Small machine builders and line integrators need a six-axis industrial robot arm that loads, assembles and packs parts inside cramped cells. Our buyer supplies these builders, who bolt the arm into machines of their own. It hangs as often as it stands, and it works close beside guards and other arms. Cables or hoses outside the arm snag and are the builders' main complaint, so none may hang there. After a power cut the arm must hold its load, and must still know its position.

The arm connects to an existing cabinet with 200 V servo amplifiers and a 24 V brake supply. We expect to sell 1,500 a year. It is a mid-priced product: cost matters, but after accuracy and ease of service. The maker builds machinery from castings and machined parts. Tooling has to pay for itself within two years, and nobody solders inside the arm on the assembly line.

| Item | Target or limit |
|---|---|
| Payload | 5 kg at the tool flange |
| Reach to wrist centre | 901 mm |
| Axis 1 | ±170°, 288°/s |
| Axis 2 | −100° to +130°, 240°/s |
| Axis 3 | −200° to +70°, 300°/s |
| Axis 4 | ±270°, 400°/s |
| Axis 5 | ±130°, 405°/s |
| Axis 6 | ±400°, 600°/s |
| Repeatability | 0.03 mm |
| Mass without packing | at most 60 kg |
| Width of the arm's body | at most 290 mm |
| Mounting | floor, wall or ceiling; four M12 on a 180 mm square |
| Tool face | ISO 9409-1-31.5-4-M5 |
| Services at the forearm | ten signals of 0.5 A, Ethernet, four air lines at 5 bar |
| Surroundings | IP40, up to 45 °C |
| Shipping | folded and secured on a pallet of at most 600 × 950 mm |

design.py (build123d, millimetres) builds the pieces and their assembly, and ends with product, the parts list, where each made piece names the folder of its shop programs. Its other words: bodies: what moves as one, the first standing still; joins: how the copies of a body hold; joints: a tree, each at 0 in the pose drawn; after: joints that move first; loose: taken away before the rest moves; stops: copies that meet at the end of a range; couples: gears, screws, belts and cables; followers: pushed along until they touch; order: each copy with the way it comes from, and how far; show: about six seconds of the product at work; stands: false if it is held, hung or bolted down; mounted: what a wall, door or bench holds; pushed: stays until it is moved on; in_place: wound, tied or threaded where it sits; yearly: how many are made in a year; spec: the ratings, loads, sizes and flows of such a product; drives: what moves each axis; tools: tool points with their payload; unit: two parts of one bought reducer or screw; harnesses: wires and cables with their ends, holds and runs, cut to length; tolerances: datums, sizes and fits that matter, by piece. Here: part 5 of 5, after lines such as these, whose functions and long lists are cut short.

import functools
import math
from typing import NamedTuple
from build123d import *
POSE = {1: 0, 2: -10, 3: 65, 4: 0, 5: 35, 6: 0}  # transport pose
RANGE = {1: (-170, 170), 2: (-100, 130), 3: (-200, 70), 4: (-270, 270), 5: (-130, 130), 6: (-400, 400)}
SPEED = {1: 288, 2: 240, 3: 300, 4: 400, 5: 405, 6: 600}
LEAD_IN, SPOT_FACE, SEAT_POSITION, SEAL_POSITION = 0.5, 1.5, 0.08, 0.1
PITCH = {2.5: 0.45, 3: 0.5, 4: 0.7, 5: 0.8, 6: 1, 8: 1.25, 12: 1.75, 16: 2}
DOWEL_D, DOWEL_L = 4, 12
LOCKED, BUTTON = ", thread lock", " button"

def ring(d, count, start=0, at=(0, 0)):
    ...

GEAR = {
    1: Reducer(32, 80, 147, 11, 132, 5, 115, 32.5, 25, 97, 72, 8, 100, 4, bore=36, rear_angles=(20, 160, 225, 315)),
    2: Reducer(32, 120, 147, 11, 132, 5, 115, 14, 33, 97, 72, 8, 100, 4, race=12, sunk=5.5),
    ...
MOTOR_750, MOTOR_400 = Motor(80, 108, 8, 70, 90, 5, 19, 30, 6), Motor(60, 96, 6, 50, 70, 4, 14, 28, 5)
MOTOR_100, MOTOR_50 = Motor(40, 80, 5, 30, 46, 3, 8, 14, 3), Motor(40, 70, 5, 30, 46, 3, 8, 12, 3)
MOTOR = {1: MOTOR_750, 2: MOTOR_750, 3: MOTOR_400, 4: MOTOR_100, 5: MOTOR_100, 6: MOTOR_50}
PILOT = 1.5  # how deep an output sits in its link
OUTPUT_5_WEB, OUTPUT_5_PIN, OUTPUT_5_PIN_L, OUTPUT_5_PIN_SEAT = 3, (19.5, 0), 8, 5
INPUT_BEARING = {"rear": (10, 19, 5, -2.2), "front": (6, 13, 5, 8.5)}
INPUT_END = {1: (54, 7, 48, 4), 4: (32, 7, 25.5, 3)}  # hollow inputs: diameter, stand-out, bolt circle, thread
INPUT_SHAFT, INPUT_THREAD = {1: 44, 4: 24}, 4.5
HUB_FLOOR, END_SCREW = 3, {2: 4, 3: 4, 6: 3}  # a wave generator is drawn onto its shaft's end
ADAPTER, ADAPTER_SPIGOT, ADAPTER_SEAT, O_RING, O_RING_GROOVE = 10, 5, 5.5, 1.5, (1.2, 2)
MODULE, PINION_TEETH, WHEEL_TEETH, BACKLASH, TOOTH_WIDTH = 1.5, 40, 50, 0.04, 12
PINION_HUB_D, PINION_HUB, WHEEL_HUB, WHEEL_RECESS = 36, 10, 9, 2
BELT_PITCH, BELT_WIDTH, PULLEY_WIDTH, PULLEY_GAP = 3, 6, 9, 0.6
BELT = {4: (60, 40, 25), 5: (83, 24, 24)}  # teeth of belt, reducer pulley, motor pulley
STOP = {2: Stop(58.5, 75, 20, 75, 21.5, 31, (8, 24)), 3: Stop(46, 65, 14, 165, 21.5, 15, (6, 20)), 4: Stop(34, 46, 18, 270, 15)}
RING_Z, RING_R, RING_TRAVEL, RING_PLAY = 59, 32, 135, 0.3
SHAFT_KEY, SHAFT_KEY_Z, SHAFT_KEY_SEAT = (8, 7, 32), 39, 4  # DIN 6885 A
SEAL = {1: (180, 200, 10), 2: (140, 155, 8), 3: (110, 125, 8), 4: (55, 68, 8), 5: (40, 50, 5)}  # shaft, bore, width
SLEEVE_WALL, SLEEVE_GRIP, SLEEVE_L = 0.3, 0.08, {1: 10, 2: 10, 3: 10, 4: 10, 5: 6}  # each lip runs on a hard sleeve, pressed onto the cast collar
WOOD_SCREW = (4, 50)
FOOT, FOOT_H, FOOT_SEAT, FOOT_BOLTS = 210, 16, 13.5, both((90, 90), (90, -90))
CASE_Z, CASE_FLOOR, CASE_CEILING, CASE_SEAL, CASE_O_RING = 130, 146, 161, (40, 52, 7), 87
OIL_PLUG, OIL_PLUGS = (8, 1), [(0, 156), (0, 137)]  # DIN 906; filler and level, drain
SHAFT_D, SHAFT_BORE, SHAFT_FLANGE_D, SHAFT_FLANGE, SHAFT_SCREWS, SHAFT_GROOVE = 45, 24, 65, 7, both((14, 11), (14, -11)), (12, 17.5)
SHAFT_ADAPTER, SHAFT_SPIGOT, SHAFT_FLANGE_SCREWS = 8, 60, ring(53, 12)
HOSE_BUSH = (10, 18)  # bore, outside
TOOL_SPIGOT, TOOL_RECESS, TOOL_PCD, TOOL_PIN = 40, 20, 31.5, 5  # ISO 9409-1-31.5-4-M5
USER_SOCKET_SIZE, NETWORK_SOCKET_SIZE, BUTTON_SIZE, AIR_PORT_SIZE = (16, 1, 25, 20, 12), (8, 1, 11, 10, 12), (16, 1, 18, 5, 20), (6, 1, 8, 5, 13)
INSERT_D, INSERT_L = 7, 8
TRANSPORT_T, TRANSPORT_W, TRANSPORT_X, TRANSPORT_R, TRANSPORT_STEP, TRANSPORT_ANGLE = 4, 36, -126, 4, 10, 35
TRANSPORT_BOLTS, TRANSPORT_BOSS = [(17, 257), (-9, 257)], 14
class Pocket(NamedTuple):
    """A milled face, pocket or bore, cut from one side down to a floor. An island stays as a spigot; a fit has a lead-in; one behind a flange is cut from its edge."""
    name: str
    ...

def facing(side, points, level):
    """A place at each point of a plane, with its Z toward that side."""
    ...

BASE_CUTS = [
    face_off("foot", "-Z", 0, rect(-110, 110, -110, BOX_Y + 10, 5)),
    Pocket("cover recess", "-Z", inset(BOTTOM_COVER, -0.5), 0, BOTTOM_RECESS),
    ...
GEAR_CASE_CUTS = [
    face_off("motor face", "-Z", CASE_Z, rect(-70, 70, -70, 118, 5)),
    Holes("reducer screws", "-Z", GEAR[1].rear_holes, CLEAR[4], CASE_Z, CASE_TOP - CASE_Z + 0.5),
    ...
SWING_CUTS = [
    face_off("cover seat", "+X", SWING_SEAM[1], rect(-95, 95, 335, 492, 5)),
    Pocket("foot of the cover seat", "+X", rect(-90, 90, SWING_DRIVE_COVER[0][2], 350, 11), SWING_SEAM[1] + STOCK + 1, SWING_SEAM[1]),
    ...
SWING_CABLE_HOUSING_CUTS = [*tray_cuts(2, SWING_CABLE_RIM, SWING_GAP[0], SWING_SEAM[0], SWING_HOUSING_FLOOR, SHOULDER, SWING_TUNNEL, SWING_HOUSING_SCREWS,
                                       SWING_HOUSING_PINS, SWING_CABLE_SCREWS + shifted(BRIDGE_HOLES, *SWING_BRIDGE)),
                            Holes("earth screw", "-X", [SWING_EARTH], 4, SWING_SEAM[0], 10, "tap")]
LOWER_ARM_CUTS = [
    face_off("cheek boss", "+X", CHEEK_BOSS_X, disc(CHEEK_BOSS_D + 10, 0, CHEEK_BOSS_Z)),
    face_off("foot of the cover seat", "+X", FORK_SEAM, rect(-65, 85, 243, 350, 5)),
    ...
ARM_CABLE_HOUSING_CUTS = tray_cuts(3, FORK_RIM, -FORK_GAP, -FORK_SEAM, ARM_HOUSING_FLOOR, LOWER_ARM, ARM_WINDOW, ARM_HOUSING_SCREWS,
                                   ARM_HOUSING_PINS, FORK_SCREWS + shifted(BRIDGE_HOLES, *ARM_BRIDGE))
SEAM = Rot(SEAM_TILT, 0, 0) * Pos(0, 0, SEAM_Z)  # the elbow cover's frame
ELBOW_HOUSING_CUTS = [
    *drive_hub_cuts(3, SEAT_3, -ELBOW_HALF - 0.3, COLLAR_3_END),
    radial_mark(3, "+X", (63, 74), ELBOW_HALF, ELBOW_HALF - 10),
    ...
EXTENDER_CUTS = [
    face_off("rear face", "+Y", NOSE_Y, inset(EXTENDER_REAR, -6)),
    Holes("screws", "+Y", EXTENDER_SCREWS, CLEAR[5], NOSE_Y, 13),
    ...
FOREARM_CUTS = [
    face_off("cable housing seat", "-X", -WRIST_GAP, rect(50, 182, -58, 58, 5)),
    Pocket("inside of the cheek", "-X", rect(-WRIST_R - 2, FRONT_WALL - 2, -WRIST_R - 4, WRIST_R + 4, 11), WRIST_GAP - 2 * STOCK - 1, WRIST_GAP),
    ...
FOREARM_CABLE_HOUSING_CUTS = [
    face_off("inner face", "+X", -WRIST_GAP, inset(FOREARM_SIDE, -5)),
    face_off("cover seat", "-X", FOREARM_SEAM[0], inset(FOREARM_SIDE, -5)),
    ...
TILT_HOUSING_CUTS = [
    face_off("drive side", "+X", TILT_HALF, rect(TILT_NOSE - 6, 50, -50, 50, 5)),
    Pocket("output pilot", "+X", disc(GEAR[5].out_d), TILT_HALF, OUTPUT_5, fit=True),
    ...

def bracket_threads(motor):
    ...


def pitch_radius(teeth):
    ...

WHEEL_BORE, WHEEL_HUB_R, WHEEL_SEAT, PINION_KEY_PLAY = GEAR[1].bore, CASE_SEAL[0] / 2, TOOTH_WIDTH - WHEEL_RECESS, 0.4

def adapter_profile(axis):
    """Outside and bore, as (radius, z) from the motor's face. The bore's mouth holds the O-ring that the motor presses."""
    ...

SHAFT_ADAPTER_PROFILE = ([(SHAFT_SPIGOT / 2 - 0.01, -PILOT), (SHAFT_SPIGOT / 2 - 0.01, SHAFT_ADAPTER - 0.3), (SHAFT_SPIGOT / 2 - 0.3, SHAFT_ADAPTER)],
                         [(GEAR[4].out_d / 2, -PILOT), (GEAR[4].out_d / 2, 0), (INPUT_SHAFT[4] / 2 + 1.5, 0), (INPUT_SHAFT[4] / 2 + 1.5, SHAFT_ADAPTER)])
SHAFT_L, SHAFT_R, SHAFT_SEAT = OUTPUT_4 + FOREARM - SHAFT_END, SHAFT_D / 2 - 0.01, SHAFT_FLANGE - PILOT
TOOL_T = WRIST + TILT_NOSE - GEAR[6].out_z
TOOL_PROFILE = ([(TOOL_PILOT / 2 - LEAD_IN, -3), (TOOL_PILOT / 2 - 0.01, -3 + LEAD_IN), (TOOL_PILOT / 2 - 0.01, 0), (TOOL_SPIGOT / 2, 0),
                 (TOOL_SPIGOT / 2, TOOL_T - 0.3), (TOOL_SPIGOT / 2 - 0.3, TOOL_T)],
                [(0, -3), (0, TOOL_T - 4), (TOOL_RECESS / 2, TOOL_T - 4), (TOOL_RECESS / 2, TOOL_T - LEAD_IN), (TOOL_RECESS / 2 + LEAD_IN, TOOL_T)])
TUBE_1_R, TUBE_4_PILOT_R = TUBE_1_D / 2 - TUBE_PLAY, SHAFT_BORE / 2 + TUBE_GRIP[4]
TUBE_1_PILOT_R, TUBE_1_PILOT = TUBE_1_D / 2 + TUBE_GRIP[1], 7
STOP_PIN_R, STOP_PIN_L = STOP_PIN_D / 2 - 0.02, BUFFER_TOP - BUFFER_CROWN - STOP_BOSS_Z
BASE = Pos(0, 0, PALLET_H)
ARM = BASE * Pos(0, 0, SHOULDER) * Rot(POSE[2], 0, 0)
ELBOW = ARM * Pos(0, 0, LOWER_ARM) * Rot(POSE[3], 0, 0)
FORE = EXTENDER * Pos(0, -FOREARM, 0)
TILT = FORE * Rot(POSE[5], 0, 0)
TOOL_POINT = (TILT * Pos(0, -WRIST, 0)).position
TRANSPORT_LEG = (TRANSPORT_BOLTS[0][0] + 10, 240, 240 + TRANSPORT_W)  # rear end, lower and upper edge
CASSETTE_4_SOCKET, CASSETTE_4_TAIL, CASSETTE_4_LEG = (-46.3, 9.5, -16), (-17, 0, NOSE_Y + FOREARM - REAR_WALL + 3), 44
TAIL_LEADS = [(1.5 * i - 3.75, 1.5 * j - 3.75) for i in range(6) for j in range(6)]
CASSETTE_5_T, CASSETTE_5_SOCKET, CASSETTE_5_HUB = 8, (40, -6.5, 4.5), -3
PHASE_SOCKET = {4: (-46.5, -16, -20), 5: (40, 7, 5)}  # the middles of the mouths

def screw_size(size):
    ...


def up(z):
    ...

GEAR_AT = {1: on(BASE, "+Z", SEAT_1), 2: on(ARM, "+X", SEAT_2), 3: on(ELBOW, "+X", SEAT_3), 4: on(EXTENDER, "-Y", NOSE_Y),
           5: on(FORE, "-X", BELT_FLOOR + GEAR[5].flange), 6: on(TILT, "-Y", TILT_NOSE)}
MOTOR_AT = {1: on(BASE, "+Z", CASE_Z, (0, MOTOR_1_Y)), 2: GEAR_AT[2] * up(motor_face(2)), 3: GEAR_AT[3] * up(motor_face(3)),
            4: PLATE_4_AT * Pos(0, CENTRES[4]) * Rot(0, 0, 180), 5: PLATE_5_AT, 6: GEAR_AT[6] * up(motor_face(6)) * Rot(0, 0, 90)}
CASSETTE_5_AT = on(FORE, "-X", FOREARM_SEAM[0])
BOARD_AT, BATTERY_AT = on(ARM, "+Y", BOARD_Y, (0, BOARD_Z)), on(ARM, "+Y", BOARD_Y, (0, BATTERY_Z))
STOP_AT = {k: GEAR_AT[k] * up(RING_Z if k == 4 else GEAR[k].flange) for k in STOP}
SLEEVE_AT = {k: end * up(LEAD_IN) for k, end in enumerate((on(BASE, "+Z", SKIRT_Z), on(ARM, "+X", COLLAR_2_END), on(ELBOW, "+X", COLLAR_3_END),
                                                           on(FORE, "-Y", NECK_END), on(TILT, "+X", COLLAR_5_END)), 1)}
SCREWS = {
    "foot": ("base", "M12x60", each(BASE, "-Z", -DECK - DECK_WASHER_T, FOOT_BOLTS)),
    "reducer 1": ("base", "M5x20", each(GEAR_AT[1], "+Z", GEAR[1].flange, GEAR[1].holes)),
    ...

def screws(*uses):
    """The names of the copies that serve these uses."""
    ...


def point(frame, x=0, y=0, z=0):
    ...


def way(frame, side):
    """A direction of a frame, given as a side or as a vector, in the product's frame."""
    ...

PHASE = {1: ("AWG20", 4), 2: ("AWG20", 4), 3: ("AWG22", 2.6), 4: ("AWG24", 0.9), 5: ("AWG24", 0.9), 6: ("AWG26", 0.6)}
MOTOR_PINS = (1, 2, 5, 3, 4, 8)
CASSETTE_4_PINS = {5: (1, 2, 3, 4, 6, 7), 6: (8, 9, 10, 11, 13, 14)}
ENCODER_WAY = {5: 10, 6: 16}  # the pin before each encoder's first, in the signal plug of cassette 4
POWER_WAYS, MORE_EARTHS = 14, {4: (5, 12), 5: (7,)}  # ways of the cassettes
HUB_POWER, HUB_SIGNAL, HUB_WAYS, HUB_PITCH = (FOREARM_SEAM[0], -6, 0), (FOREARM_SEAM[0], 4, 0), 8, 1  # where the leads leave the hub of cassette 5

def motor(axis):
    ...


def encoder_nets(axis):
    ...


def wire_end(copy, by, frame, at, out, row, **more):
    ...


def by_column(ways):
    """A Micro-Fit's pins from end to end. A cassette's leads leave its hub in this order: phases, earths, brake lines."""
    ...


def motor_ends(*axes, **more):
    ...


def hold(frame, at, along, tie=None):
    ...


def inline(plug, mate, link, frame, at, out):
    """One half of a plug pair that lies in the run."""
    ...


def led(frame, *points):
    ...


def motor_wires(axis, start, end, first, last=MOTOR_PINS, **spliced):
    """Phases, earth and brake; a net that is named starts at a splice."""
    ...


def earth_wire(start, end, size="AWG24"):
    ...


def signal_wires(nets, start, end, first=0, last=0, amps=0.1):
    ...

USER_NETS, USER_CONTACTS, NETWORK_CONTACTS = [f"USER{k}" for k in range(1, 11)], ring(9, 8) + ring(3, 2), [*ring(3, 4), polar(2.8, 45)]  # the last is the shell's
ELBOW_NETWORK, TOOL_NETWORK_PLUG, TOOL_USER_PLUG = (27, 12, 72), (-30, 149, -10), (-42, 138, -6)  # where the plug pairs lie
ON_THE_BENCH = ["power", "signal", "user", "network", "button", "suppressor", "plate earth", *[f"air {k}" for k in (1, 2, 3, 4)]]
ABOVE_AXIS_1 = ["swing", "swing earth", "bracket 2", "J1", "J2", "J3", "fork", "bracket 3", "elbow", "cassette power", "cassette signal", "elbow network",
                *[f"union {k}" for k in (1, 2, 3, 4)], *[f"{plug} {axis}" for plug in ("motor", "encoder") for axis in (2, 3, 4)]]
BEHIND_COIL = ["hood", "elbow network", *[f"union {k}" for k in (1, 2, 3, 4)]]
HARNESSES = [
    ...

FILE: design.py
    # the cassette's tail is a stack of flexible circuits, power and signals on layers of their own, with a screen layer between
    {"name": "Forearm", "after": "@user plate",
     "ends": {"tail": wire_end("Circuit cassette 4 hub-1", "lead", GEAR_AT[4], CASSETTE_4_TAIL, "+Z", "+Y",
                               pins={str(k): point(GEAR_AT[4] * Pos(CASSETTE_4_TAIL), *p)
                                     for k, p in zip([*by_column(POWER_WAYS), *range(POWER_WAYS + 1, len(TAIL_LEADS) + 1)], TAIL_LEADS)}),
              "earths": {"by": "splice", "body": "forearm", **hold(FORE, (-22, 112, 34), "-Y")}, **motor_ends(5),
              "user": inline("DF11 2x5", "Tool signals.plug", "forearm", FORE, TOOL_USER_PLUG, "-Z"),
              "cassette power": wire_end("Circuit cassette 5-1", "Micro-Fit 2x4", CASSETTE_5_AT, PHASE_SOCKET[5], "+X", "-Y", keyed="label with the axis number"),
              "cassette signal": wire_end("Circuit cassette 5-1", "DF11 2x3", CASSETTE_5_AT, CASSETTE_5_SOCKET, "+X", "-Y")},
     "holds": {"branch": hold(FORE, (-20, 140, 0), "-Y")},
     "runs": [["tail", 16, "branch", 32, "motor 5"], {"via": ["branch", 26, "encoder 5"], "cover": "twisted"},
              ["branch", 65, *led(FORE, (-26, 128, -14), (-36, 132, -24)), "user"], ["branch", 48, "earths"],
              {"via": ["branch", 121, *led(FORE, (-36, 120, -22), (-42, 90, -30), (-42, 66, -16)), "cassette power"], "cover": "twisted"},
              {"via": ["branch", 125, *led(FORE, (-38, 122, 16), (-44, 90, 24), (-43, 64, 12)), "cassette signal"], "cover": "twisted"}],
     "wires": [*motor_wires(5, "tail", "motor 5", CASSETTE_4_PINS[5], PE="earths.1"),
               *motor_wires(6, "tail", "cassette power", CASSETTE_4_PINS[6], PE="earths.1"),
               *[earth_wire(f"tail.{k}", "earths.1") for k in (CASSETTE_4_PINS[5][3], CASSETTE_4_PINS[6][3], *MORE_EARTHS[4])],
               *[earth_wire("earths.1", f"cassette power.{k}") for k in MORE_EARTHS[5]],
               *signal_wires(USER_NETS, "tail", "user", POWER_WAYS, amps=0.5),
               *signal_wires(encoder_nets(5), "tail", "encoder 5", POWER_WAYS + ENCODER_WAY[5]),
               *signal_wires(encoder_nets(6), "tail", "cassette signal", POWER_WAYS + ENCODER_WAY[6])]},
    {"name": "Wrist", "after": "Circuit cassette 5 hub-1",
     "ends": {"power": wire_end("Circuit cassette 5 hub-1", "lead", TILT, HUB_POWER, "+X", "+Y",
                                pins={str(k): point(TILT * Pos(HUB_POWER), y=HUB_PITCH * (n - (HUB_WAYS - 1) / 2)) for n, k in enumerate(by_column(HUB_WAYS))}),
              "signal": wire_end("Circuit cassette 5 hub-1", "lead", TILT, HUB_SIGNAL, "+X", "+Y", pitch=HUB_PITCH),
              **motor_ends(6, fitted_in_place=True)},  # the crimped leads pass beside the motor, and are clipped into their housings under the lid
     "runs": [{"via": ["power", 70, *led(TILT, (-22.3, -9, 14), (-19, -12, 30), (-7, -14, 37)), "motor 6"], "cover": "twisted"},
              {"via": ["signal", 65, *led(TILT, (-22.3, 3, 14), (-18, 2, 30), (-6, 2, 33)), "encoder 6"], "cover": "twisted"}],
     "wires": [*motor_wires(6, "power", "motor 6", MOTOR_PINS), *[earth_wire(f"power.{k}", f"motor 6.{k}", PHASE[6][0]) for k in MORE_EARTHS[5]],
               *signal_wires(encoder_nets(6), "signal", "encoder 6")]},
    {"name": "Battery", "after": "@user plate",
     "ends": {"cell": wire_end("Battery-1", "lead", BATTERY_AT, (21, 0, 10), "+X", "+Y", pitch=2), "J4": {"board": "Interface board-1", "ref": "J4"}},
     "runs": [["cell", 60, *led(BATTERY_AT, (34, 10, 15), (22, 24, 22)), "J4"]],
     "wires": [["CELL", "cell.1", "J4.1", "AWG26 red", 0.01], ["GND", "cell.2", "J4.2", "AWG26 black", 0.01]]},
]
for name, place in (HARNESSES[0]["ends"] | HARNESSES[0]["holds"]).items():
    if name in ABOVE_AXIS_1:
        place["after"] = "@user plate"
    elif name in ON_THE_BENCH:
        place["after"] = screws("plate earth")[0]
for name, place in (HARNESSES[1]["ends"] | HARNESSES[1]["holds"]).items():
    if name in BEHIND_COIL:
        place["after"] = screws("coil guide")[0]

# ================================================================ product
PAINT, PLASTIC = "#b9bbc0 paint", "#b9bbc0 plastic"


def made(material, finish, *names):
    return {name: {"folder": name.lower().replace(" ", "_"), "material": material, "finish": finish} for name in names}


def bought(name, material, finish, grams, threads=(), **more):
    return {"bought": name, "material": material, "finish": finish, "grams": grams, **({"threads": list(threads)} if threads else {}), **more}


def threads(points, d, start, end, male=False, pitch=None):
    return [{"male": male, "d": d, "pitch": pitch or PITCH[d], "from": [*p, start], "to": [*p, end]} for p in points]


def reducer_pieces(axis, kind, torque, grams, finish="grey steel"):
    """The parts of a unit as it is delivered; unit 5 comes with the bearings of its pulley shaft."""
    g = GEAR[axis]
    name = f"strain wave reducer, {kind} unit {g.size}, {g.ratio} to 1, {torque} N m, with crossed roller bearing" + ", input shaft in ball bearings 6800-2RS and 686-2RS" * (axis == 5)
    _, out, pcd, thread = INPUT_END.get(axis, (0, 0, 0, 0))
    return {f"Reducer {axis} housing": bought(name, "alloy steel", finish, grams[0],
                                              g.rear_angles and threads(g.rear_holes, g.rear_screw, -g.depth, -g.depth + 2.5 * g.rear_screw)),
            f"Reducer {axis} flexspline": bought(name, "alloy steel", "bright steel", grams[1], threads(g.out_holes, g.out_screw, g.out_z, g.out_z - g.out_depth)),
            f"Reducer {axis} wave generator": bought(name, "bearing steel", "bright steel", grams[2],
                                                     thread and threads(ring(pcd, 6), thread, -g.depth - out, -g.depth - out + INPUT_THREAD)),
            **{piece: bought(name, "bearing steel", "bright steel", mass) for piece, mass in zip(BEARING_RINGS.values(), grams[3:])}}


def motor_pieces(watts, motor, torque, peak, grams, end_thread=0):
    name = f"AC servo motor {watts} W 200 V, frame {motor.frame}, {torque} N m, peak {peak} N m, 6000 rpm, with 24 V brake {torque} N m and multi-turn absolute encoder"
    end = motor.shaft_length
    return {f"Motor {watts} W": bought(name, "aluminium", "black paint", grams[0], threads(bracket_threads(motor), 3, -motor.length, -motor.length + 7)),
            f"Motor {watts} W rotor": bought(name, "steel", "bright steel", grams[1], end_thread and threads([(0, 0)], end_thread, end, end - 3 * end_thread))}


def fitting_piece(name, size, grams, finish="nickel"):
    return bought(name, "brass", finish, grams, threads([(0, 0)], size[0], 0, -5, True, size[1]))


def keyed_pulley(teeth, kind=""):
    thread = {"male": False, "d": 3, "pitch": PITCH[3], "from": [MOTOR_100.key_top, 0, PULLEY_WIDTH / 2], "to": [pitch_radius(teeth) - 1.5, 0, PULLEY_WIDTH / 2]}
    return bought(f"timing pulley HTD 3M, {teeth} teeth, 6 mm belt, bore 8, keyway{kind}", "aluminium 6061", "aluminium", 9, [thread])


def copies(name, *numbers):
    return [f"{name}-{k}" for k in numbers]


def reducer(axis):
    return [f"Reducer {axis} {part}-1" for part in ("housing", "flexspline", "wave generator")]


BUFFERS = {k: copies(f"Stop buffer {k}", 1, 2) for k in STOP}
UNIONS = copies("Hose union", 1, 2, 3, 4)
BEARING_RINGS = {(which, side): f"Reducer 5 {which} bearing {side} ring" for which in INPUT_BEARING for side in ("outer", "inner")}


def stop_set(axis):
    return [f"Stop sector {axis}-1", f"Stop pin {axis}-1", *BUFFERS[axis]]


def body(name, *members):
    """A body's copies with its screws; a name without a number is the piece's only copy."""
    return {name: [m if m.rpartition("-")[2].isdigit() else m + "-1" for m in members] + screws(*(use for use, (b, *_) in SCREWS.items() if b == name))}


def hinge(name, parent, child, frame, side="+Z", **more):
    return {"name": name, "type": "hinge", "on": parent, "moves": child, "at": point(frame), "axis": way(frame, side), **more}


def put(names, frame=BASE, side="+Z", travel=60):
    return {"put": [names] if isinstance(names, str) else names, "from": way(frame, side), "travel": travel}


def steer(names, frame, *moves):
    """Pieces that come round a corner: the moves lead from their place outward."""
    return {"put": names, "path": [list((frame * Pos(move)).position - frame.position) for move in moves]}


def fasten(*uses):
    return [put(screws(use), SCREWS[use][2][0], "+Z", SCREW_TRAVEL.get(use, 50)) for use in uses]


def unit(name, steps, frame, side, travel):
    """Pieces that are put together on the bench, and then fitted as one."""
    return [{"group": name, "steps": steps}, put("@" + name, frame, side, travel)]


def bond_buffers(axis):
    return [put(name, STOP_AT[axis] * Rot(0, 0, end), side, 10) for name, end, side in zip(BUFFERS[axis], STOP[axis].ends, ("-Y", "+Y"))]


def sleeved(casting, axis):
    return [put(casting), put(f"Wear sleeve {axis}-1", SLEEVE_AT[axis], "-Z", 20)]


def hollow_drive():
    """Reducer, shaft and hose drum of axis 4, which go into the elbow before motor 3 stands behind them."""
    return [*unit("reducer 4", [put(reducer(4)), put("Pulley 40-1", ELBOW, "+Y"), *fasten("pulley 4")], ELBOW, "-Y", 60), *fasten("reducer 4"),
            put("Shaft adapter-1", ELBOW, "-Y"), *fasten("output 4"),
            *unit("shaft", [put("Axis 4 shaft-1"), put("Cable tube 4-1", ELBOW, "+Y")], ELBOW, "-Y", 100), *fasten("shaft"), put("Shaft key-1", ELBOW, "+X"),
            put("Tube mouth-1", ELBOW, "+Y", 80), put("Hose drum-1", ELBOW, "+Y", 80)]


def coaxial_drive(axis):
    at = GEAR_AT[axis]
    adapter = unit(f"adapter {axis}", [put(f"Motor adapter {axis}-1"), put(f"O-ring {axis}-1", at)], at, "-Z", 30)
    steps = [put(reducer(axis)), *adapter, *fasten(f"adapter {axis}"), put(f"Motor O-ring {axis}-1", at, "-Z"), put(motor(axis), at, "-Z"),
             *fasten(f"motor {axis}", f"shaft end {axis}")]
    stop = unit(f"stop {axis}", [put(f"Stop sector {axis}-1"), put(f"Stop pin {axis}-1", at, "-Z"), *bond_buffers(axis)], at, "+Z", 40)
    return [*unit(f"drive {axis}", steps, at, "+Z", 170), *stop, *fasten(f"reducer {axis}", f"stop {axis}"),
            put(f"Cable bracket-{axis}", at, "-Z", 90), *fasten(f"bracket {axis}")]


SCREW_TRAVEL = {"foot": 70, "top cover": 12, "extender": 110}
# the transport bracket's screws: name, the link that it goes into, place, pitch
LOCKS = [(name, link, place, pitch) for link, pitch in (("swing", PITCH[6]), ("flange", PITCH[5]))
         for name, place in zip(screws(f"transport, {link}"), SCREWS[f"transport, {link}"][2])]
UNLOCKED = {f"transport screw {k}": 14 * 360 for k in range(1, len(LOCKS) + 1)}
SET_DOWN = Vector(-110, 0, -TRANSPORT_LEG[1])  # from the robot to the pallet
LINKS = ["base", "swing", "lower arm", "elbow", "forearm", "tilt", "flange"]
TORQUE = {1: (153, 395), 2: (178, 459), 3: (87, 204), 4: (16, 34), 5: (15, 29), 6: (5.4, 16)}  # rated and peak at the joint, N m
CASSETTE_4 = "coiled flexible circuit cassette (clock spring), 36 ways of 2 A, the phases 500 V DC and 3 A peak, the others 250 V, 300 degrees each way"
CASSETTE_5 = "coiled flexible circuit cassette (clock spring), 13 ways of 2 A, the phases 500 V DC, the others 250 V, 150 degrees each way"


def limits(*features):
    return {"general": "ISO 2768-mK", "features": list(features)}


def seats(cuts):
    """The bores that locate reducers and motors are H7, those of seals H8 (DIN 3760), the collars under wear sleeves h7; calibration takes up what their positions stray."""
    return limits(*[{"at": point(facing(cut.side, [cut.outline[0][:2]], cut.top)[0], z=-1), "d": cut.island or 2 * cut.outline[0][2],
                     "size": "h7" if cut.island else "H8" if "seal" in cut.name else "H7", "position": SEAL_POSITION if "seal" in cut.name else SEAT_POSITION}
                    for cut in cuts if isinstance(cut, Pocket) and (cut.fit or "pilot" in cut.name or "seal" in cut.name)])


def fits(*rounds):
    """The fits of a turned piece, each as z, diameter and size."""
    return limits(*[{"at": [0, 0, z], "d": d, "size": size} for z, d, size in rounds])


def pose(*angles):
    """A move to these axis angles, counted from the robot's zero."""
    return {f"axis {k}": angle - POSE[k] for k, angle in enumerate(angles, 1)}


product = {
    "name": "Six-axis industrial robot arm, 5 kg, 901 mm",
    "yearly": 1500,

    "pieces": {
        **made("aluminium A356", PAINT, "Base", "Swing", "Swing cable housing", "Lower arm", "Arm cable housing", "Elbow housing", "Extender", "Forearm",
               "Forearm cable housing", "Tilt housing"),
        **made("aluminium A356", "aluminium", "Gear case"),
        **made("PC-ABS V0", PLASTIC, "Swing drive cover", "Arm drive cover", "Arm cable cover", "Elbow cover", "Belt cover", "Forearm cable cover", "Tilt cover"),
        **made("aluminium A380", PAINT, "Swing cable cover"),
        **made("aluminium 5052-H32", PAINT, "Connector plate", "Swing top cover", "Hatch", "Tilt lid"),
        **made("aluminium 5052-H32", "aluminium", "User frame", "User plate", "Bumper seat", "Coil hood"),
        **made("mild steel S235", "zinc steel", "Transport bracket", "Bottom cover", "Cable bracket", "Cable bridge", "Motor plate 4", "Motor plate 5",
               "Stop sector 2", "Stop sector 3", "Stop ring", "Stop lid", "Coil guide"),
        **made("structural steel S355", "zinc steel", "Stop pin 1"),
        **made("TPU", "grey rubber", "Stop buffer"),
        **made("TPU", "black rubber", "Stop buffer 2", "Stop buffer 3", "Stop buffer 4"),
        **made("aluminium 6061-T6", "aluminium", "Motor adapter 2", "Motor adapter 3", "Cable tube 4"),
        **made("case-hardening steel 16MnCr5", "steel", "Spur wheel", "Spur pinion"),
        **made("steel C45", "steel", "Axis 4 shaft", "Shaft adapter"),
        **made("stainless steel 303", "stainless steel", "Tool flange"),
        **made("acetal (POM)", "black plastic", "Cable tube 1", "Tube mouth", "Hose drum", "Bumper"),
        **made("plywood", "plywood", "Pallet deck", "Pallet runner", "Pallet block"),
        **made("FR4", "green plastic", "Interface board"),
        **reducer_pieces(1, "high-torque hollow", 153, (3060, 900, 400)),
        **reducer_pieces(2, "high-torque cup", 178, (2100, 900, 250)),
        **reducer_pieces(3, "high-torque cup", 87, (980, 420, 120)),
        **reducer_pieces(4, "hollow", 16, (680, 200, 120)),
        **reducer_pieces(5, "flat", 15, (190, 110, 60, 3.3, 2.3, 1.7, 1.1)),
        **reducer_pieces(6, "flat", 5.4, (240, 75, 35), "blackened steel"),
        **motor_pieces(750, MOTOR_750, 2.4, 7.2, (2400, 600), END_SCREW[2]),
        **motor_pieces(400, MOTOR_400, 1.27, 3.8, (1300, 300), END_SCREW[3]),
        **motor_pieces(100, MOTOR_100, 0.32, 0.95, (500, 80)),
        **motor_pieces(50, MOTOR_50, 0.16, 0.48, (400, 60), END_SCREW[6]),
        # a stock pulley that its supplier bores, recesses and drills to drawing
        "Pulley 40": bought("timing pulley HTD 3M, 40 teeth, 6 mm belt, bore 19, six holes", "aluminium 6061", "aluminium", 18),
        "Pulley 25": keyed_pulley(BELT[4][2]),
        "Pulley 24": keyed_pulley(BELT[5][1]),
        "Open pulley 24": keyed_pulley(BELT[5][2], ", one flange"),
        **{f"Timing belt {k}": bought(f"timing belt HTD 3M, 3 mm pitch, 6 wide, endless, {BELT_PITCH * BELT[k][0]} long", "rubber", "black rubber", 4, flexible=True)
           for k in BELT},
        **{f"Lip seal {k}": bought("rotary shaft seal {} x {} x {}, type A, nbr".format(*SEAL[k]), "rubber", "black rubber", grams)
           for k, grams in zip(SEAL, (110, 55, 44, 20, 7))},
        **{f"Wear sleeve {k}": bought(f"hard ground shaft sleeve for a lip seal, shaft {SEAL[k][0]}, {SLEEVE_L[k]} long, wall {SLEEVE_WALL}", "stainless steel", "ground steel",
                                      grams) for k, grams in zip(SEAL, (13.4, 10.4, 8.2, 4.1, 1.8))},
        "O-ring 2": {"bought": "ORING 79.6x1.5"},
        "O-ring 3": {"bought": "ORING 61.6x1.5"},
        **{f"Motor O-ring {k}": {"bought": f"ORING {MOTOR[k].pilot}x{O_RING}"} for k in (1, 2, 3)},
        "Gear case O-ring": {"bought": f"ORING {CASE_O_RING}x{O_RING}"},
        "Gear case seal": bought("rotary shaft seal {} x {} x {}, type A, fkm".format(*CASE_SEAL), "rubber", "brown rubber", 11),
        "Oil plug": bought("taper screw plug DIN906 M{}x{}, steel, hexagon socket 4".format(*OIL_PLUG), "mild steel S235", "blackened steel", 2.5,
                           threads([(0, 0)], OIL_PLUG[0], 0, -OIL_PLUG[0], True, OIL_PLUG[1])),
        "Hose union": bought("push-in straight union for 4 mm hose, 10 bar, with fixing hole", "PBT", "black plastic", 2),
        **{f"{name} grommet": bought(f"oval rubber grommet sleeve {size} x 7.5, nbr", "rubber", "black rubber", 3) for name, size in (("Swing", "38 x 29"), ("Arm", "42 x 24"))},
        "Hose bush": bought("rubber cable bush {} x {} x 11, nbr".format(*HOSE_BUSH), "rubber", "black rubber", 2.5),
        "Shaft key": bought("parallel key DIN6885 A {} x {} x {}, steel C45".format(*SHAFT_KEY), "steel C45", "bright steel", 13.3),
        # the cassettes are built to order by a maker of flexible circuits: the phases lie 0.8 apart on a polyimide layer of their own, between earthed screens,
        # and each unit is tested at 1.5 kV AC; each coil is drawn as a disc
        "Circuit cassette 4": bought(CASSETTE_4, "PBT", "black plastic", 60),
        "Circuit cassette 4 hub": bought(CASSETTE_4, "polyimide", "#c07a1e plastic", 70),
        "Circuit cassette 5": bought(CASSETTE_5, "PBT", "black plastic", 12),
        "Circuit cassette 5 hub": bought(CASSETTE_5, "polyimide", "#c07a1e plastic", 16),
        "Controller socket": bought("circular flange socket, 37 pins, 500 V 13 A", "aluminium", "dark grey steel", 75),
        "Signal socket": bought("circular flange socket, 19 pins, three keys, 60 V 5 A", "aluminium", "dark grey steel", 70),
        "User socket": fitting_piece("circular panel socket M16 x 1, 10 pins, 60 V 2 A, with cap", USER_SOCKET_SIZE, 45),
        "Ethernet socket": fitting_piece("circular connector M8 D, 4 pins, panel, angled lead, with cap", NETWORK_SOCKET_SIZE, 9),
        "Air port": fitting_piece("bulkhead air port M6, barb for 4 mm hose, 10 bar, with blanking plug", AIR_PORT_SIZE, 4),
        "Brake release button": fitting_piece("panel push button M16, momentary, flush, changeover contact, 24 V 3 A", BUTTON_SIZE, 20, "stainless steel"),
        "Brake suppressor": bought("surge suppressor for 24 V coils, TVS diode 33 V 1500 W, potted, with lug and two leads", "PBT", "black plastic", 3),
        "Battery": bought("encoder backup battery, lithium 3.6 V 1.2 Ah, in a holder with fuse and lead", "ABS", "blue plastic", 18),
        **{f"Stop pin {k}": bought("hardened dowel pin {} m6 x {}, steel, ISO 8734".format(*STOP[k].pin), "hardened steel, 60 HRC", "ground steel", grams)
           for k, grams in ((2, 9.5), (3, 4.4))},
        "Hole plug": bought("rubber blanking plug for a 10 mm hole", "rubber", "grey rubber", 0.3),
        "Vent plug": bought("pressure balance plug M6", "stainless steel", "stainless steel", 6, threads([(0, 0)], 6, 0, 1 - INSERT_L, True)),
        "Insert": {"bought": f"INSERT M6x{INSERT_L}"},
        "Dowel": {"bought": f"ISO2338 {DOWEL_D}x{DOWEL_L}"},
        "Wrist dowel": {"bought": f"ISO2338 {DOWEL_D}x{OUTPUT_5_PIN_L}"},
        "Set screw M3, thread lock": {"bought": "ISO4026 M3x4"},
        "Set screw M5, thread lock": {"bought": "ISO4026 M5x6"},
        "Wood screw": {"bought": "WOOD {}x{}".format(*WOOD_SCREW)},
        "Washer": bought("small washer M12, 13 x 20 x 2 (ISO 7092)", "steel", "zinc steel", 2.8),
        "Deck washer": bought("large or penny washer ISO7093 M12, 37 x 3, zinc steel", "mild steel", "zinc steel", 22.2),
        "Nut": {"bought": "ISO4032 M12"},
        **{f"Screw {size}": {"bought": ("ISO7380 " if BUTTON in size else "ISO4762 ") + screw_size(size)} for _, size, _ in SCREWS.values()},
        "Screw M6x16": {"bought": "ISO4762 M6x16", "finish": "zinc steel"},
    },
    "bodies": {
        **body("base", "Base"),
        **body("swing", "Swing", "Swing top cover", "Swing cable housing", "Swing drive cover", "Swing cable cover", "Lip seal 2", "Wear sleeve 1",
               "Swing grommet", "Cable bridge-1", "Dowel-1", "Dowel-2", "Reducer 1 flexspline", "Reducer 2 flexspline"),
        **body("lower arm", "Lower arm", "Reducer 2 housing", *stop_set(2), "Motor adapter 2", "O-ring 2", motor(2)[0], "Cable bracket-2", "Arm cable housing",
               "Arm drive cover", "Arm cable cover", "Insert", "Vent plug", "Hatch", "Interface board", "Battery", "Lip seal 3", "Wear sleeve 2", "Cable bridge-2",
               "Dowel-3", "Dowel-4", "Reducer 3 flexspline", "Motor O-ring 2", "Arm grommet", "Stop lid"),
        **body("elbow", "Elbow housing", "Elbow cover", "Reducer 3 housing", *stop_set(3), "Motor adapter 3", "O-ring 3", motor(3)[0], "Cable bracket-3",
               "Reducer 4 housing", "Timing belt 4", "Motor plate 4", motor(4)[0], "Circuit cassette 4", "Extender", "Dowel-5", "Dowel-6",
               *copies("Hole plug", 5, 6, 7, 8), "Lip seal 4", "Wear sleeve 3", "Bumper seat", "Bumper", "Motor O-ring 3", "Coil guide", "Coil hood", *UNIONS),
        **body("forearm", "Forearm", "Reducer 4 flexspline", "Axis 4 shaft", "Shaft key", "Cable tube 4", "Circuit cassette 4 hub", "Hose bush", "Wear sleeve 4",
               *copies("Hole plug", 1, 2, 3, 4), "Forearm cable housing", "Dowel-7", "Dowel-8", "Forearm cable cover", "Belt cover", "User frame", "User plate",
               "User socket-2", "Ethernet socket-2", *copies("Air port", 5, 6, 7, 8),
               "Reducer 5 housing", "Motor plate 5", motor(5)[0], "Timing belt 5", "Lip seal 5", "Circuit cassette 5", "Shaft adapter", "Tube mouth", "Hose drum",
               BEARING_RINGS["rear", "outer"]),
        **body("stop ring", "Stop ring", *BUFFERS[4]),
        **body("tilt", "Tilt housing", "Tilt cover", "Tilt lid", "Reducer 5 flexspline", "Circuit cassette 5 hub", "Wear sleeve 5", "Reducer 6 housing", motor(6)[0],
               "Wrist dowel", BEARING_RINGS["front", "outer"]),
        **body("flange", "Tool flange", "Reducer 6 flexspline"),
        **body("input 1", "Reducer 1 wave generator", "Spur wheel"),
        **body("rotor 1", motor(1)[1], "Spur pinion", "Set screw M5, thread lock"),
        **body("rotor 2", motor(2)[1], "Reducer 2 wave generator"),
        **body("rotor 3", motor(3)[1], "Reducer 3 wave generator"),
        **body("input 4", "Reducer 4 wave generator", "Pulley 40"),
        **body("rotor 4", motor(4)[1], "Pulley 25", "Set screw M3, thread lock-1"),
        **body("input 5", "Reducer 5 wave generator", "Pulley 24-1", "Set screw M3, thread lock-2", BEARING_RINGS["rear", "inner"], BEARING_RINGS["front", "inner"]),
        **body("rotor 5", motor(5)[1], "Open pulley 24-1", "Set screw M3, thread lock-3"),
        **body("rotor 6", motor(6)[1], "Reducer 6 wave generator"),
        **body("transport bracket", "Transport bracket"),
        **{joint: [name] for joint, (name, *_) in zip(UNLOCKED, LOCKS)},
    },
    "joins": [
        # the flanges of the reducers and the seat of the spur wheel also get liquid sealant, which holds their lubricant and nothing else
        *[[f"Lip seal {k}-1", seat + "-1", "press"]
          for k, seat in enumerate(("Base", "Swing cable housing", "Arm cable housing", "Extender", "Forearm cable housing"), 1)],
        *[[f"Dowel-{k}", seat + "-1", "press"] for k, seat in enumerate(("Swing", "Swing", "Lower arm", "Lower arm", "Elbow housing", "Elbow housing", "Forearm", "Forearm"), 1)],
        *[[f"Wear sleeve {k}-1", collar + "-1", "press"] for k, collar in enumerate(("Swing", "Lower arm", "Elbow housing", "Forearm", "Tilt housing"), 1)],
        ["Insert-1", "Arm cable cover-1", "press"],  # the knurled insert is pressed in hot
        *[[f"Hole plug-{k}", "Forearm-1" if k < 5 else "Extender-1", "press"] for k in range(1, 9)],
        ["Hose bush-1", "Forearm-1", "press"], ["Shaft key-1", "Axis 4 shaft-1", "press"], ["Tube mouth-1", "Cable tube 4-1", "press"],
        ["Hose drum-1", "Tube mouth-1", "press"], ["Cable tube 1-1", "Gear case-1", "press"], ["Cable tube 4-1", "Axis 4 shaft-1", "press"],
        ["Gear case seal-1", "Gear case-1", "press"], ["Stop buffer-1", "Stop pin 1-1", "press"], ["Wrist dowel-1", "Tilt housing-1", "press"],
        *[[f"Stop pin {k}-1", f"Stop sector {k}-1", "press"] for k in (2, 3)],
        *[[buffer, "Stop ring-1" if k == 4 else f"Stop sector {k}-1", "glue"] for k in STOP for buffer in BUFFERS[k]],
    ],
    "joints": [
        # the ranges are the controller's; buffers stop axes 1 to 4 just beyond them
        *[hinge(f"axis {k}", LINKS[k - 1], LINKS[k], GEAR_AT[k] * up(GEAR[k].out_z), "-Z" if k == 5 else "+Z", range=[end - POSE[k] for end in RANGE[k]]) for k in GEAR],
        hinge("stop ring", "elbow", "stop ring", STOP_AT[4] * up(STOP[4].height / 2), range=[-RING_TRAVEL, RING_TRAVEL]),
        hinge("input 1", "base", "input 1", GEAR_AT[1]), hinge("input 4", "elbow", "input 4", GEAR_AT[4]), hinge("input 5", "forearm", "input 5", GEAR_AT[5], "-Z"),
        *[hinge(f"rotor {k}", link, f"rotor {k}", MOTOR_AT[k]) for k, link in enumerate(("base", "lower arm", "elbow", "elbow", "forearm", "tilt"), 1)],
        # the bracket is screwed to swing and flange, and is taken off before the robot moves; its slide is on the base so that it stays on the pallet
        *[hinge(joint, link, joint, place, type="screw", pitch=pitch, range=[0, UNLOCKED[joint]], comes_out=True)
          for joint, (_, link, place, pitch) in zip(UNLOCKED, LOCKS)],
        {"name": "transport bracket", "type": "slide", "on": "base", "moves": "transport bracket", "at": point(BASE, TRANSPORT_X, *TRANSPORT_BOLTS[0]),
         "axis": list(SET_DOWN.normalized()), "range": [0, SET_DOWN.length], "loose": True, "after": UNLOCKED},
    ],
    "couples": [
        *[{"follows": f"{'input' if k in (1, 4, 5) else 'rotor'} {k}", "drive": f"axis {k}", "ratio": GEAR[k].ratio * (1 if k in (2, 3) else -1),
           "between": [reducer(k)[2], reducer(k)[1]], "unit": True} for k in GEAR],
        {"follows": "rotor 1", "drive": "input 1", "ratio": -WHEEL_TEETH / PINION_TEETH, "between": ["Spur pinion-1", "Spur wheel-1"]},
        {"follows": "rotor 4", "drive": "input 4", "between": ["Pulley 25-1", "Pulley 40-1"], "belt": "Timing belt 4-1"},
        {"follows": "rotor 5", "drive": "input 5", "between": ["Open pulley 24-1", "Pulley 24-1"], "belt": "Timing belt 5-1"},
    ],
    "followers": [{"joint": "stop ring", "between": ["Stop ring-1", "Shaft key-1"], "pushed": True}],
    "stops": [{"joint": "stop ring", "at": s * RING_TRAVEL, "between": [buffer, "Extender-1"]} for s, buffer in zip((-1, 1), BUFFERS[4])],
    "drives": [{"joint": f"axis {k}", "by": motor(k), "rated": TORQUE[k][0], "peak": TORQUE[k][1], "speed": SPEED[k], "brake": True} for k in GEAR],
    "tools": [{"on": "Tool flange-1", "at": list(TOOL_POINT), "payload_kg": 5}],
    "tolerances": {
        **{name: seats(cuts) for name, cuts in (("Base", BASE_CUTS), ("Gear case", GEAR_CASE_CUTS), ("Swing", SWING_CUTS), ("Swing cable housing", SWING_CABLE_HOUSING_CUTS),
                                                ("Lower arm", LOWER_ARM_CUTS), ("Arm cable housing", ARM_CABLE_HOUSING_CUTS), ("Elbow housing", ELBOW_HOUSING_CUTS),
                                                ("Extender", EXTENDER_CUTS), ("Forearm", FOREARM_CUTS), ("Forearm cable housing", FOREARM_CABLE_HOUSING_CUTS),
                                                ("Tilt housing", TILT_HOUSING_CUTS))},
        **{f"Motor adapter {k}": fits((ADAPTER / 2, MOTOR[k].pilot, "H7"), (ADAPTER + 4, 2 * adapter_profile(k)[0][3][0], "h7")) for k in (2, 3)},
        "Spur wheel": fits((WHEEL_SEAT + 1, INPUT_END[1][0], "H6"), (-WHEEL_HUB / 3, CASE_SEAL[0], "h8")),
        "Stop pin 1": fits((STOP_PIN_L / 3, 2 * STOP_PIN_R, "h8")),
        "Spur pinion": fits((0, MOTOR[1].shaft, "H6")),
        "Shaft adapter": fits((-PILOT / 2, GEAR[4].out_d, "H7"), (SHAFT_ADAPTER / 2, 2 * SHAFT_ADAPTER_PROFILE[0][0][0], "h7")),
        "Axis 4 shaft": fits((-PILOT / 2, SHAFT_SPIGOT, "H7"), (SHAFT_L - 3, 2 * SHAFT_R, "h7"), (SHAFT_SEAT, SHAFT_BORE, "H7")),
        "Cable tube 1": fits((TUBE_1_PILOT / 2, 2 * TUBE_1_PILOT_R, "h9")),
        "Cable tube 4": fits((SHAFT_SEAT, 2 * TUBE_4_PILOT_R, "h7")),
        "Tool flange": fits((TOOL_T / 2, TOOL_SPIGOT, "h8"), (TOOL_T - 2, TOOL_RECESS, "H7"), (-1, 2 * TOOL_PROFILE[0][1][0], "h7")),
    },
    "harnesses": HARNESSES,
    "order": [
        # axis 1
        put("Base-1"),
        *unit("reducer 1", [put(reducer(1)), put("Spur wheel-1", BASE, "-Z"), *fasten("spur wheel")], BASE, "+Z", 100), *fasten("reducer 1"),
        *unit("gear case", [put("Gear case-1"), put(["Gear case seal-1", "Gear case O-ring-1"]), put(copies("Oil plug", 1, 2), BASE, "+Y"), put("Motor O-ring 1-1", BASE, "-Z"),
                            put("Cable tube 1-1", BASE, "-Z", 100), put("Cable bracket-1", BASE, "-Z"), *fasten("bracket 1", "earth")], BASE, "-Z", 240),
        *fasten("gear case"),
        *unit("motor 1", [put(motor(1)), put("Spur pinion-1"), put("Set screw M5, thread lock-1", BASE, "+X")], BASE, "-Z", 180), *fasten("motor 1"),
        put("Lip seal 1-1"), *unit("stop 1", [put("Stop pin 1-1"), put("Stop buffer-1")], BASE, "+Z", 80), put("Set screw M5, thread lock-2", BASE, "+Y"),
        *unit("swing", [*sleeved("Swing-1", 1), put(["Dowel-1", "Dowel-2"], BASE, "-X")], BASE, "+Z", 60), *fasten("output 1"),
        *unit("connector plate", [put("Connector plate-1"), put(["Controller socket-1", "Signal socket-1", "User socket-1", "Ethernet socket-1", "Brake release button-1",
                                                                 *copies("Air port", 1, 2, 3, 4)], BASE, "+Y"),
                                  put("Brake suppressor-1", BASE, "-Y"), *fasten("main sockets", "suppressor", "plate earth")], BASE, "+Y", 40),
        put("Swing top cover-1", travel=20), *fasten("top cover"),
        # axis 2
        *unit("lower arm", [*sleeved("Lower arm-1", 2), *coaxial_drive(2), put(["Dowel-3", "Dowel-4"], ARM, "-X")], ARM, "-X", 200),
        *fasten("output 2"),
        *unit("swing cable housing", [put("Swing cable housing-1"), put(["Lip seal 2-1", "Swing grommet-1"], BASE, "+X")], BASE, "-X", 80), *fasten("swing cable housing"),
        put("Cable bridge-1", BASE, "-X"), *fasten("swing bridge", "swing earth"),
        put(["Interface board-1", "Battery-1"], ARM, "+Y"), *fasten("board", "battery"),
        # axis 3
        *unit("elbow", [*sleeved("Elbow housing-1", 3), *hollow_drive(), *coaxial_drive(3)], ELBOW, "-X", 200), *fasten("output 3"),
        put("Stop lid-1", ARM, "+X"), *fasten("stop lid"),
        *unit("arm cable housing", [put("Arm cable housing-1"), put(["Lip seal 3-1", "Arm grommet-1"], ARM, "+X")], ARM, "-X", 60), *fasten("arm cable housing"),
        put("Cable bridge-2", ARM, "-X"), *fasten("arm bridge"),
        # axis 4
        {"group": "motor 4", "steps": [put(motor(4)), put("Motor plate 4-1", ELBOW, "-Y"), *fasten("motor 4"), put("Pulley 25-1", ELBOW, "-Y"),
                                       put("Set screw M3, thread lock-1", ELBOW, "-X")]},
        steer(["@motor 4"], ELBOW, (0, 25, 0), (0, 0, 120)),
        # an endless belt is hung on the reducer's pulley before the motor comes, and tightened by sliding the motor plate
        {"put": ["Timing belt 4-1"], "in_place": "wound"}, *fasten("motor plate 4"),
        *[put(name, ELBOW) for name in UNIONS], *fasten("unions"),
        put(["Circuit cassette 4-1", "Circuit cassette 4 hub-1"], ELBOW, "-Y", 110), *fasten("cassette 4"),
        *unit("stop ring", [put("Stop ring-1"), *bond_buffers(4)], ELBOW, "-Y", 60),
        put(["Dowel-5", "Dowel-6"], ELBOW, "-Y"), put("Extender-1", ELBOW, "-Y", 110), *fasten("extender"),
        put(["Lip seal 4-1", *copies("Hole plug", 5, 6, 7, 8)], ELBOW, "-Y"),
        put("Bumper seat-1", ELBOW), put("Bumper-1", ELBOW), *fasten("bumper"),
        # axes 5 and 6
        *unit("forearm", [*sleeved("Forearm-1", 4), put("Hose bush-1", FORE, "+Y"), put(["Dowel-7", "Dowel-8"], FORE, "-X")], FORE, "-Y", 60),
        *fasten("forearm"), put(copies("Hole plug", 1, 2, 3, 4), FORE, "-Y"),
        put(reducer(5) + [name + "-1" for name in BEARING_RINGS.values()], FORE, "+X"), *fasten("reducer 5"),
        *unit("tilt housing", [*sleeved("Tilt housing-1", 5), put("Wrist dowel-1", TILT, "+X")], FORE, "-X", 80), *fasten("output 5"),
        *unit("drive 6", [put(reducer(6)), put(motor(6), TILT, "+Y"), *fasten("motor 6", "shaft end 6")], TILT, "-Y", 100), *fasten("reducer 6"),
        put("Tool flange-1", TILT, "-Y"), *fasten("output 6"),
        put("Pulley 24-1", FORE, "+X"), put("Set screw M3, thread lock-2", FORE, "+Y", 15),
        *unit("motor 5", [put(motor(5)), put("Motor plate 5-1", FORE, "+X"), *fasten("motor 5"), put("Open pulley 24-1", FORE, "+X"),
                          put("Set screw M3, thread lock-3", FORE, "+Y")], FORE, "+X", 100),
        # belt 5 is hung between the flanges of the reducer's pulley, slid sideways onto the motor's open pulley, and tightened likewise
        {"put": ["Timing belt 5-1"], "in_place": "wound"}, *fasten("motor plate 5"),
        put("Forearm cable housing-1", FORE, "-X"), *fasten("forearm cable housing"), put("Lip seal 5-1", FORE, "-X"),
        put(["Circuit cassette 5-1", "Circuit cassette 5 hub-1"], FORE, "-X"), *fasten("cassette 5"),
        # the hoses are drawn through axis 4 and wound on the drum, and the guide is lowered over them
        *unit("coil guide", [put("Coil guide-1"), put("Coil hood-1", ELBOW), *fasten("coil hood")], ELBOW, "+Z", 120), *fasten("coil guide"),
        # plates and covers
        *unit("user plate", [put("User frame-1"), put("User plate-1", FORE), *fasten("user plate"),
                             put(["User socket-2", "Ethernet socket-2", *copies("Air port", 5, 6, 7, 8)], FORE)], FORE, "+Z", 40), *fasten("user corners", "user tab"),
        *fasten("connector plate"),
        put("Bottom cover-1", BASE, "-Z"), *fasten("bottom cover"),
        put("Swing cable cover-1", BASE, "-X"), *fasten("swing cable cover"),
        *unit("arm cable cover", [put("Arm cable cover-1"), put("Insert-1", ARM, "-X"), put("Vent plug-1", ARM, "-X")], ARM, "-X", 60), *fasten("arm cable cover"),
        put("Forearm cable cover-1", FORE, "-X"), *fasten("forearm cable cover"),
        put(["Swing drive cover-1", "Arm drive cover-1", "Belt cover-1"], BASE, "+X"), *fasten("swing drive cover", "arm drive cover", "belt cover"),
        put("Hatch-1", ARM, "+Y"), *fasten("hatch"),
        put("Elbow cover-1", ELBOW * SEAM), *fasten("elbow cover"),
        steer(["Tilt cover-1"], TILT, (0, 9, 0), (0, 0, 80)), steer(screws("tilt cover"), TILT, (0, 16, 0), (0, 0, 80)),
        put("Tilt lid-1", TILT), *fasten("tilt lid"),
        # packing
        *unit("pallet", [put("Pallet deck-1"), put(copies("Pallet block", *range(1, 7)), BASE, "-Z"), put(copies("Wood screw", *range(1, 19))),
                         put(copies("Pallet runner", 1, 2, 3), BASE, "-Z"), put(copies("Wood screw", *range(19, 37)), BASE, "-Z")], BASE, "-Z", 40),
        put(copies("Deck washer", 1, 2, 3, 4), BASE, "-Z"), *fasten("foot"),
        *[steer([f"{name}-{k}"], BASE, (0, 0, 30), (x, y, 0)) for k, (x, y) in enumerate(FOOT_BOLTS, 1) for name in ("Washer", "Nut")],
        put("Transport bracket-1", BASE, "-X", 100), *fasten("transport, swing", "transport, flange"),
    ],
    "show": [{"move": UNLOCKED, "seconds": 0.3}, {"move": {"transport bracket": SET_DOWN.length}, "seconds": 0.5},
             {"move": {**pose(0, 0, 0, 0, 0, 0), **dict.fromkeys(UNLOCKED, 0)}, "seconds": 0.9}, {"move": pose(-85, 50, 5, 0, 35, -90), "seconds": 1.2},
             {"move": pose(0, 5, -35, 150, -70, 90), "seconds": 1.3}, {"move": pose(85, 55, -10, 0, 45, 310), "seconds": 1.4},
             {"move": pose(0, 0, 0, 0, 30, 0), "seconds": 1.1}],
    # at work the base is bolted to a floor, wall or ceiling; the pallet only carries the folded robot
    "stands": False,
    "mounted": ["Base-1"],
    "spec": {"grams": 66000, "watts": 400, "ip": 40, "ambient": 45, "mates": [["Tool flange-1", "PCD 31.5"]]},
}
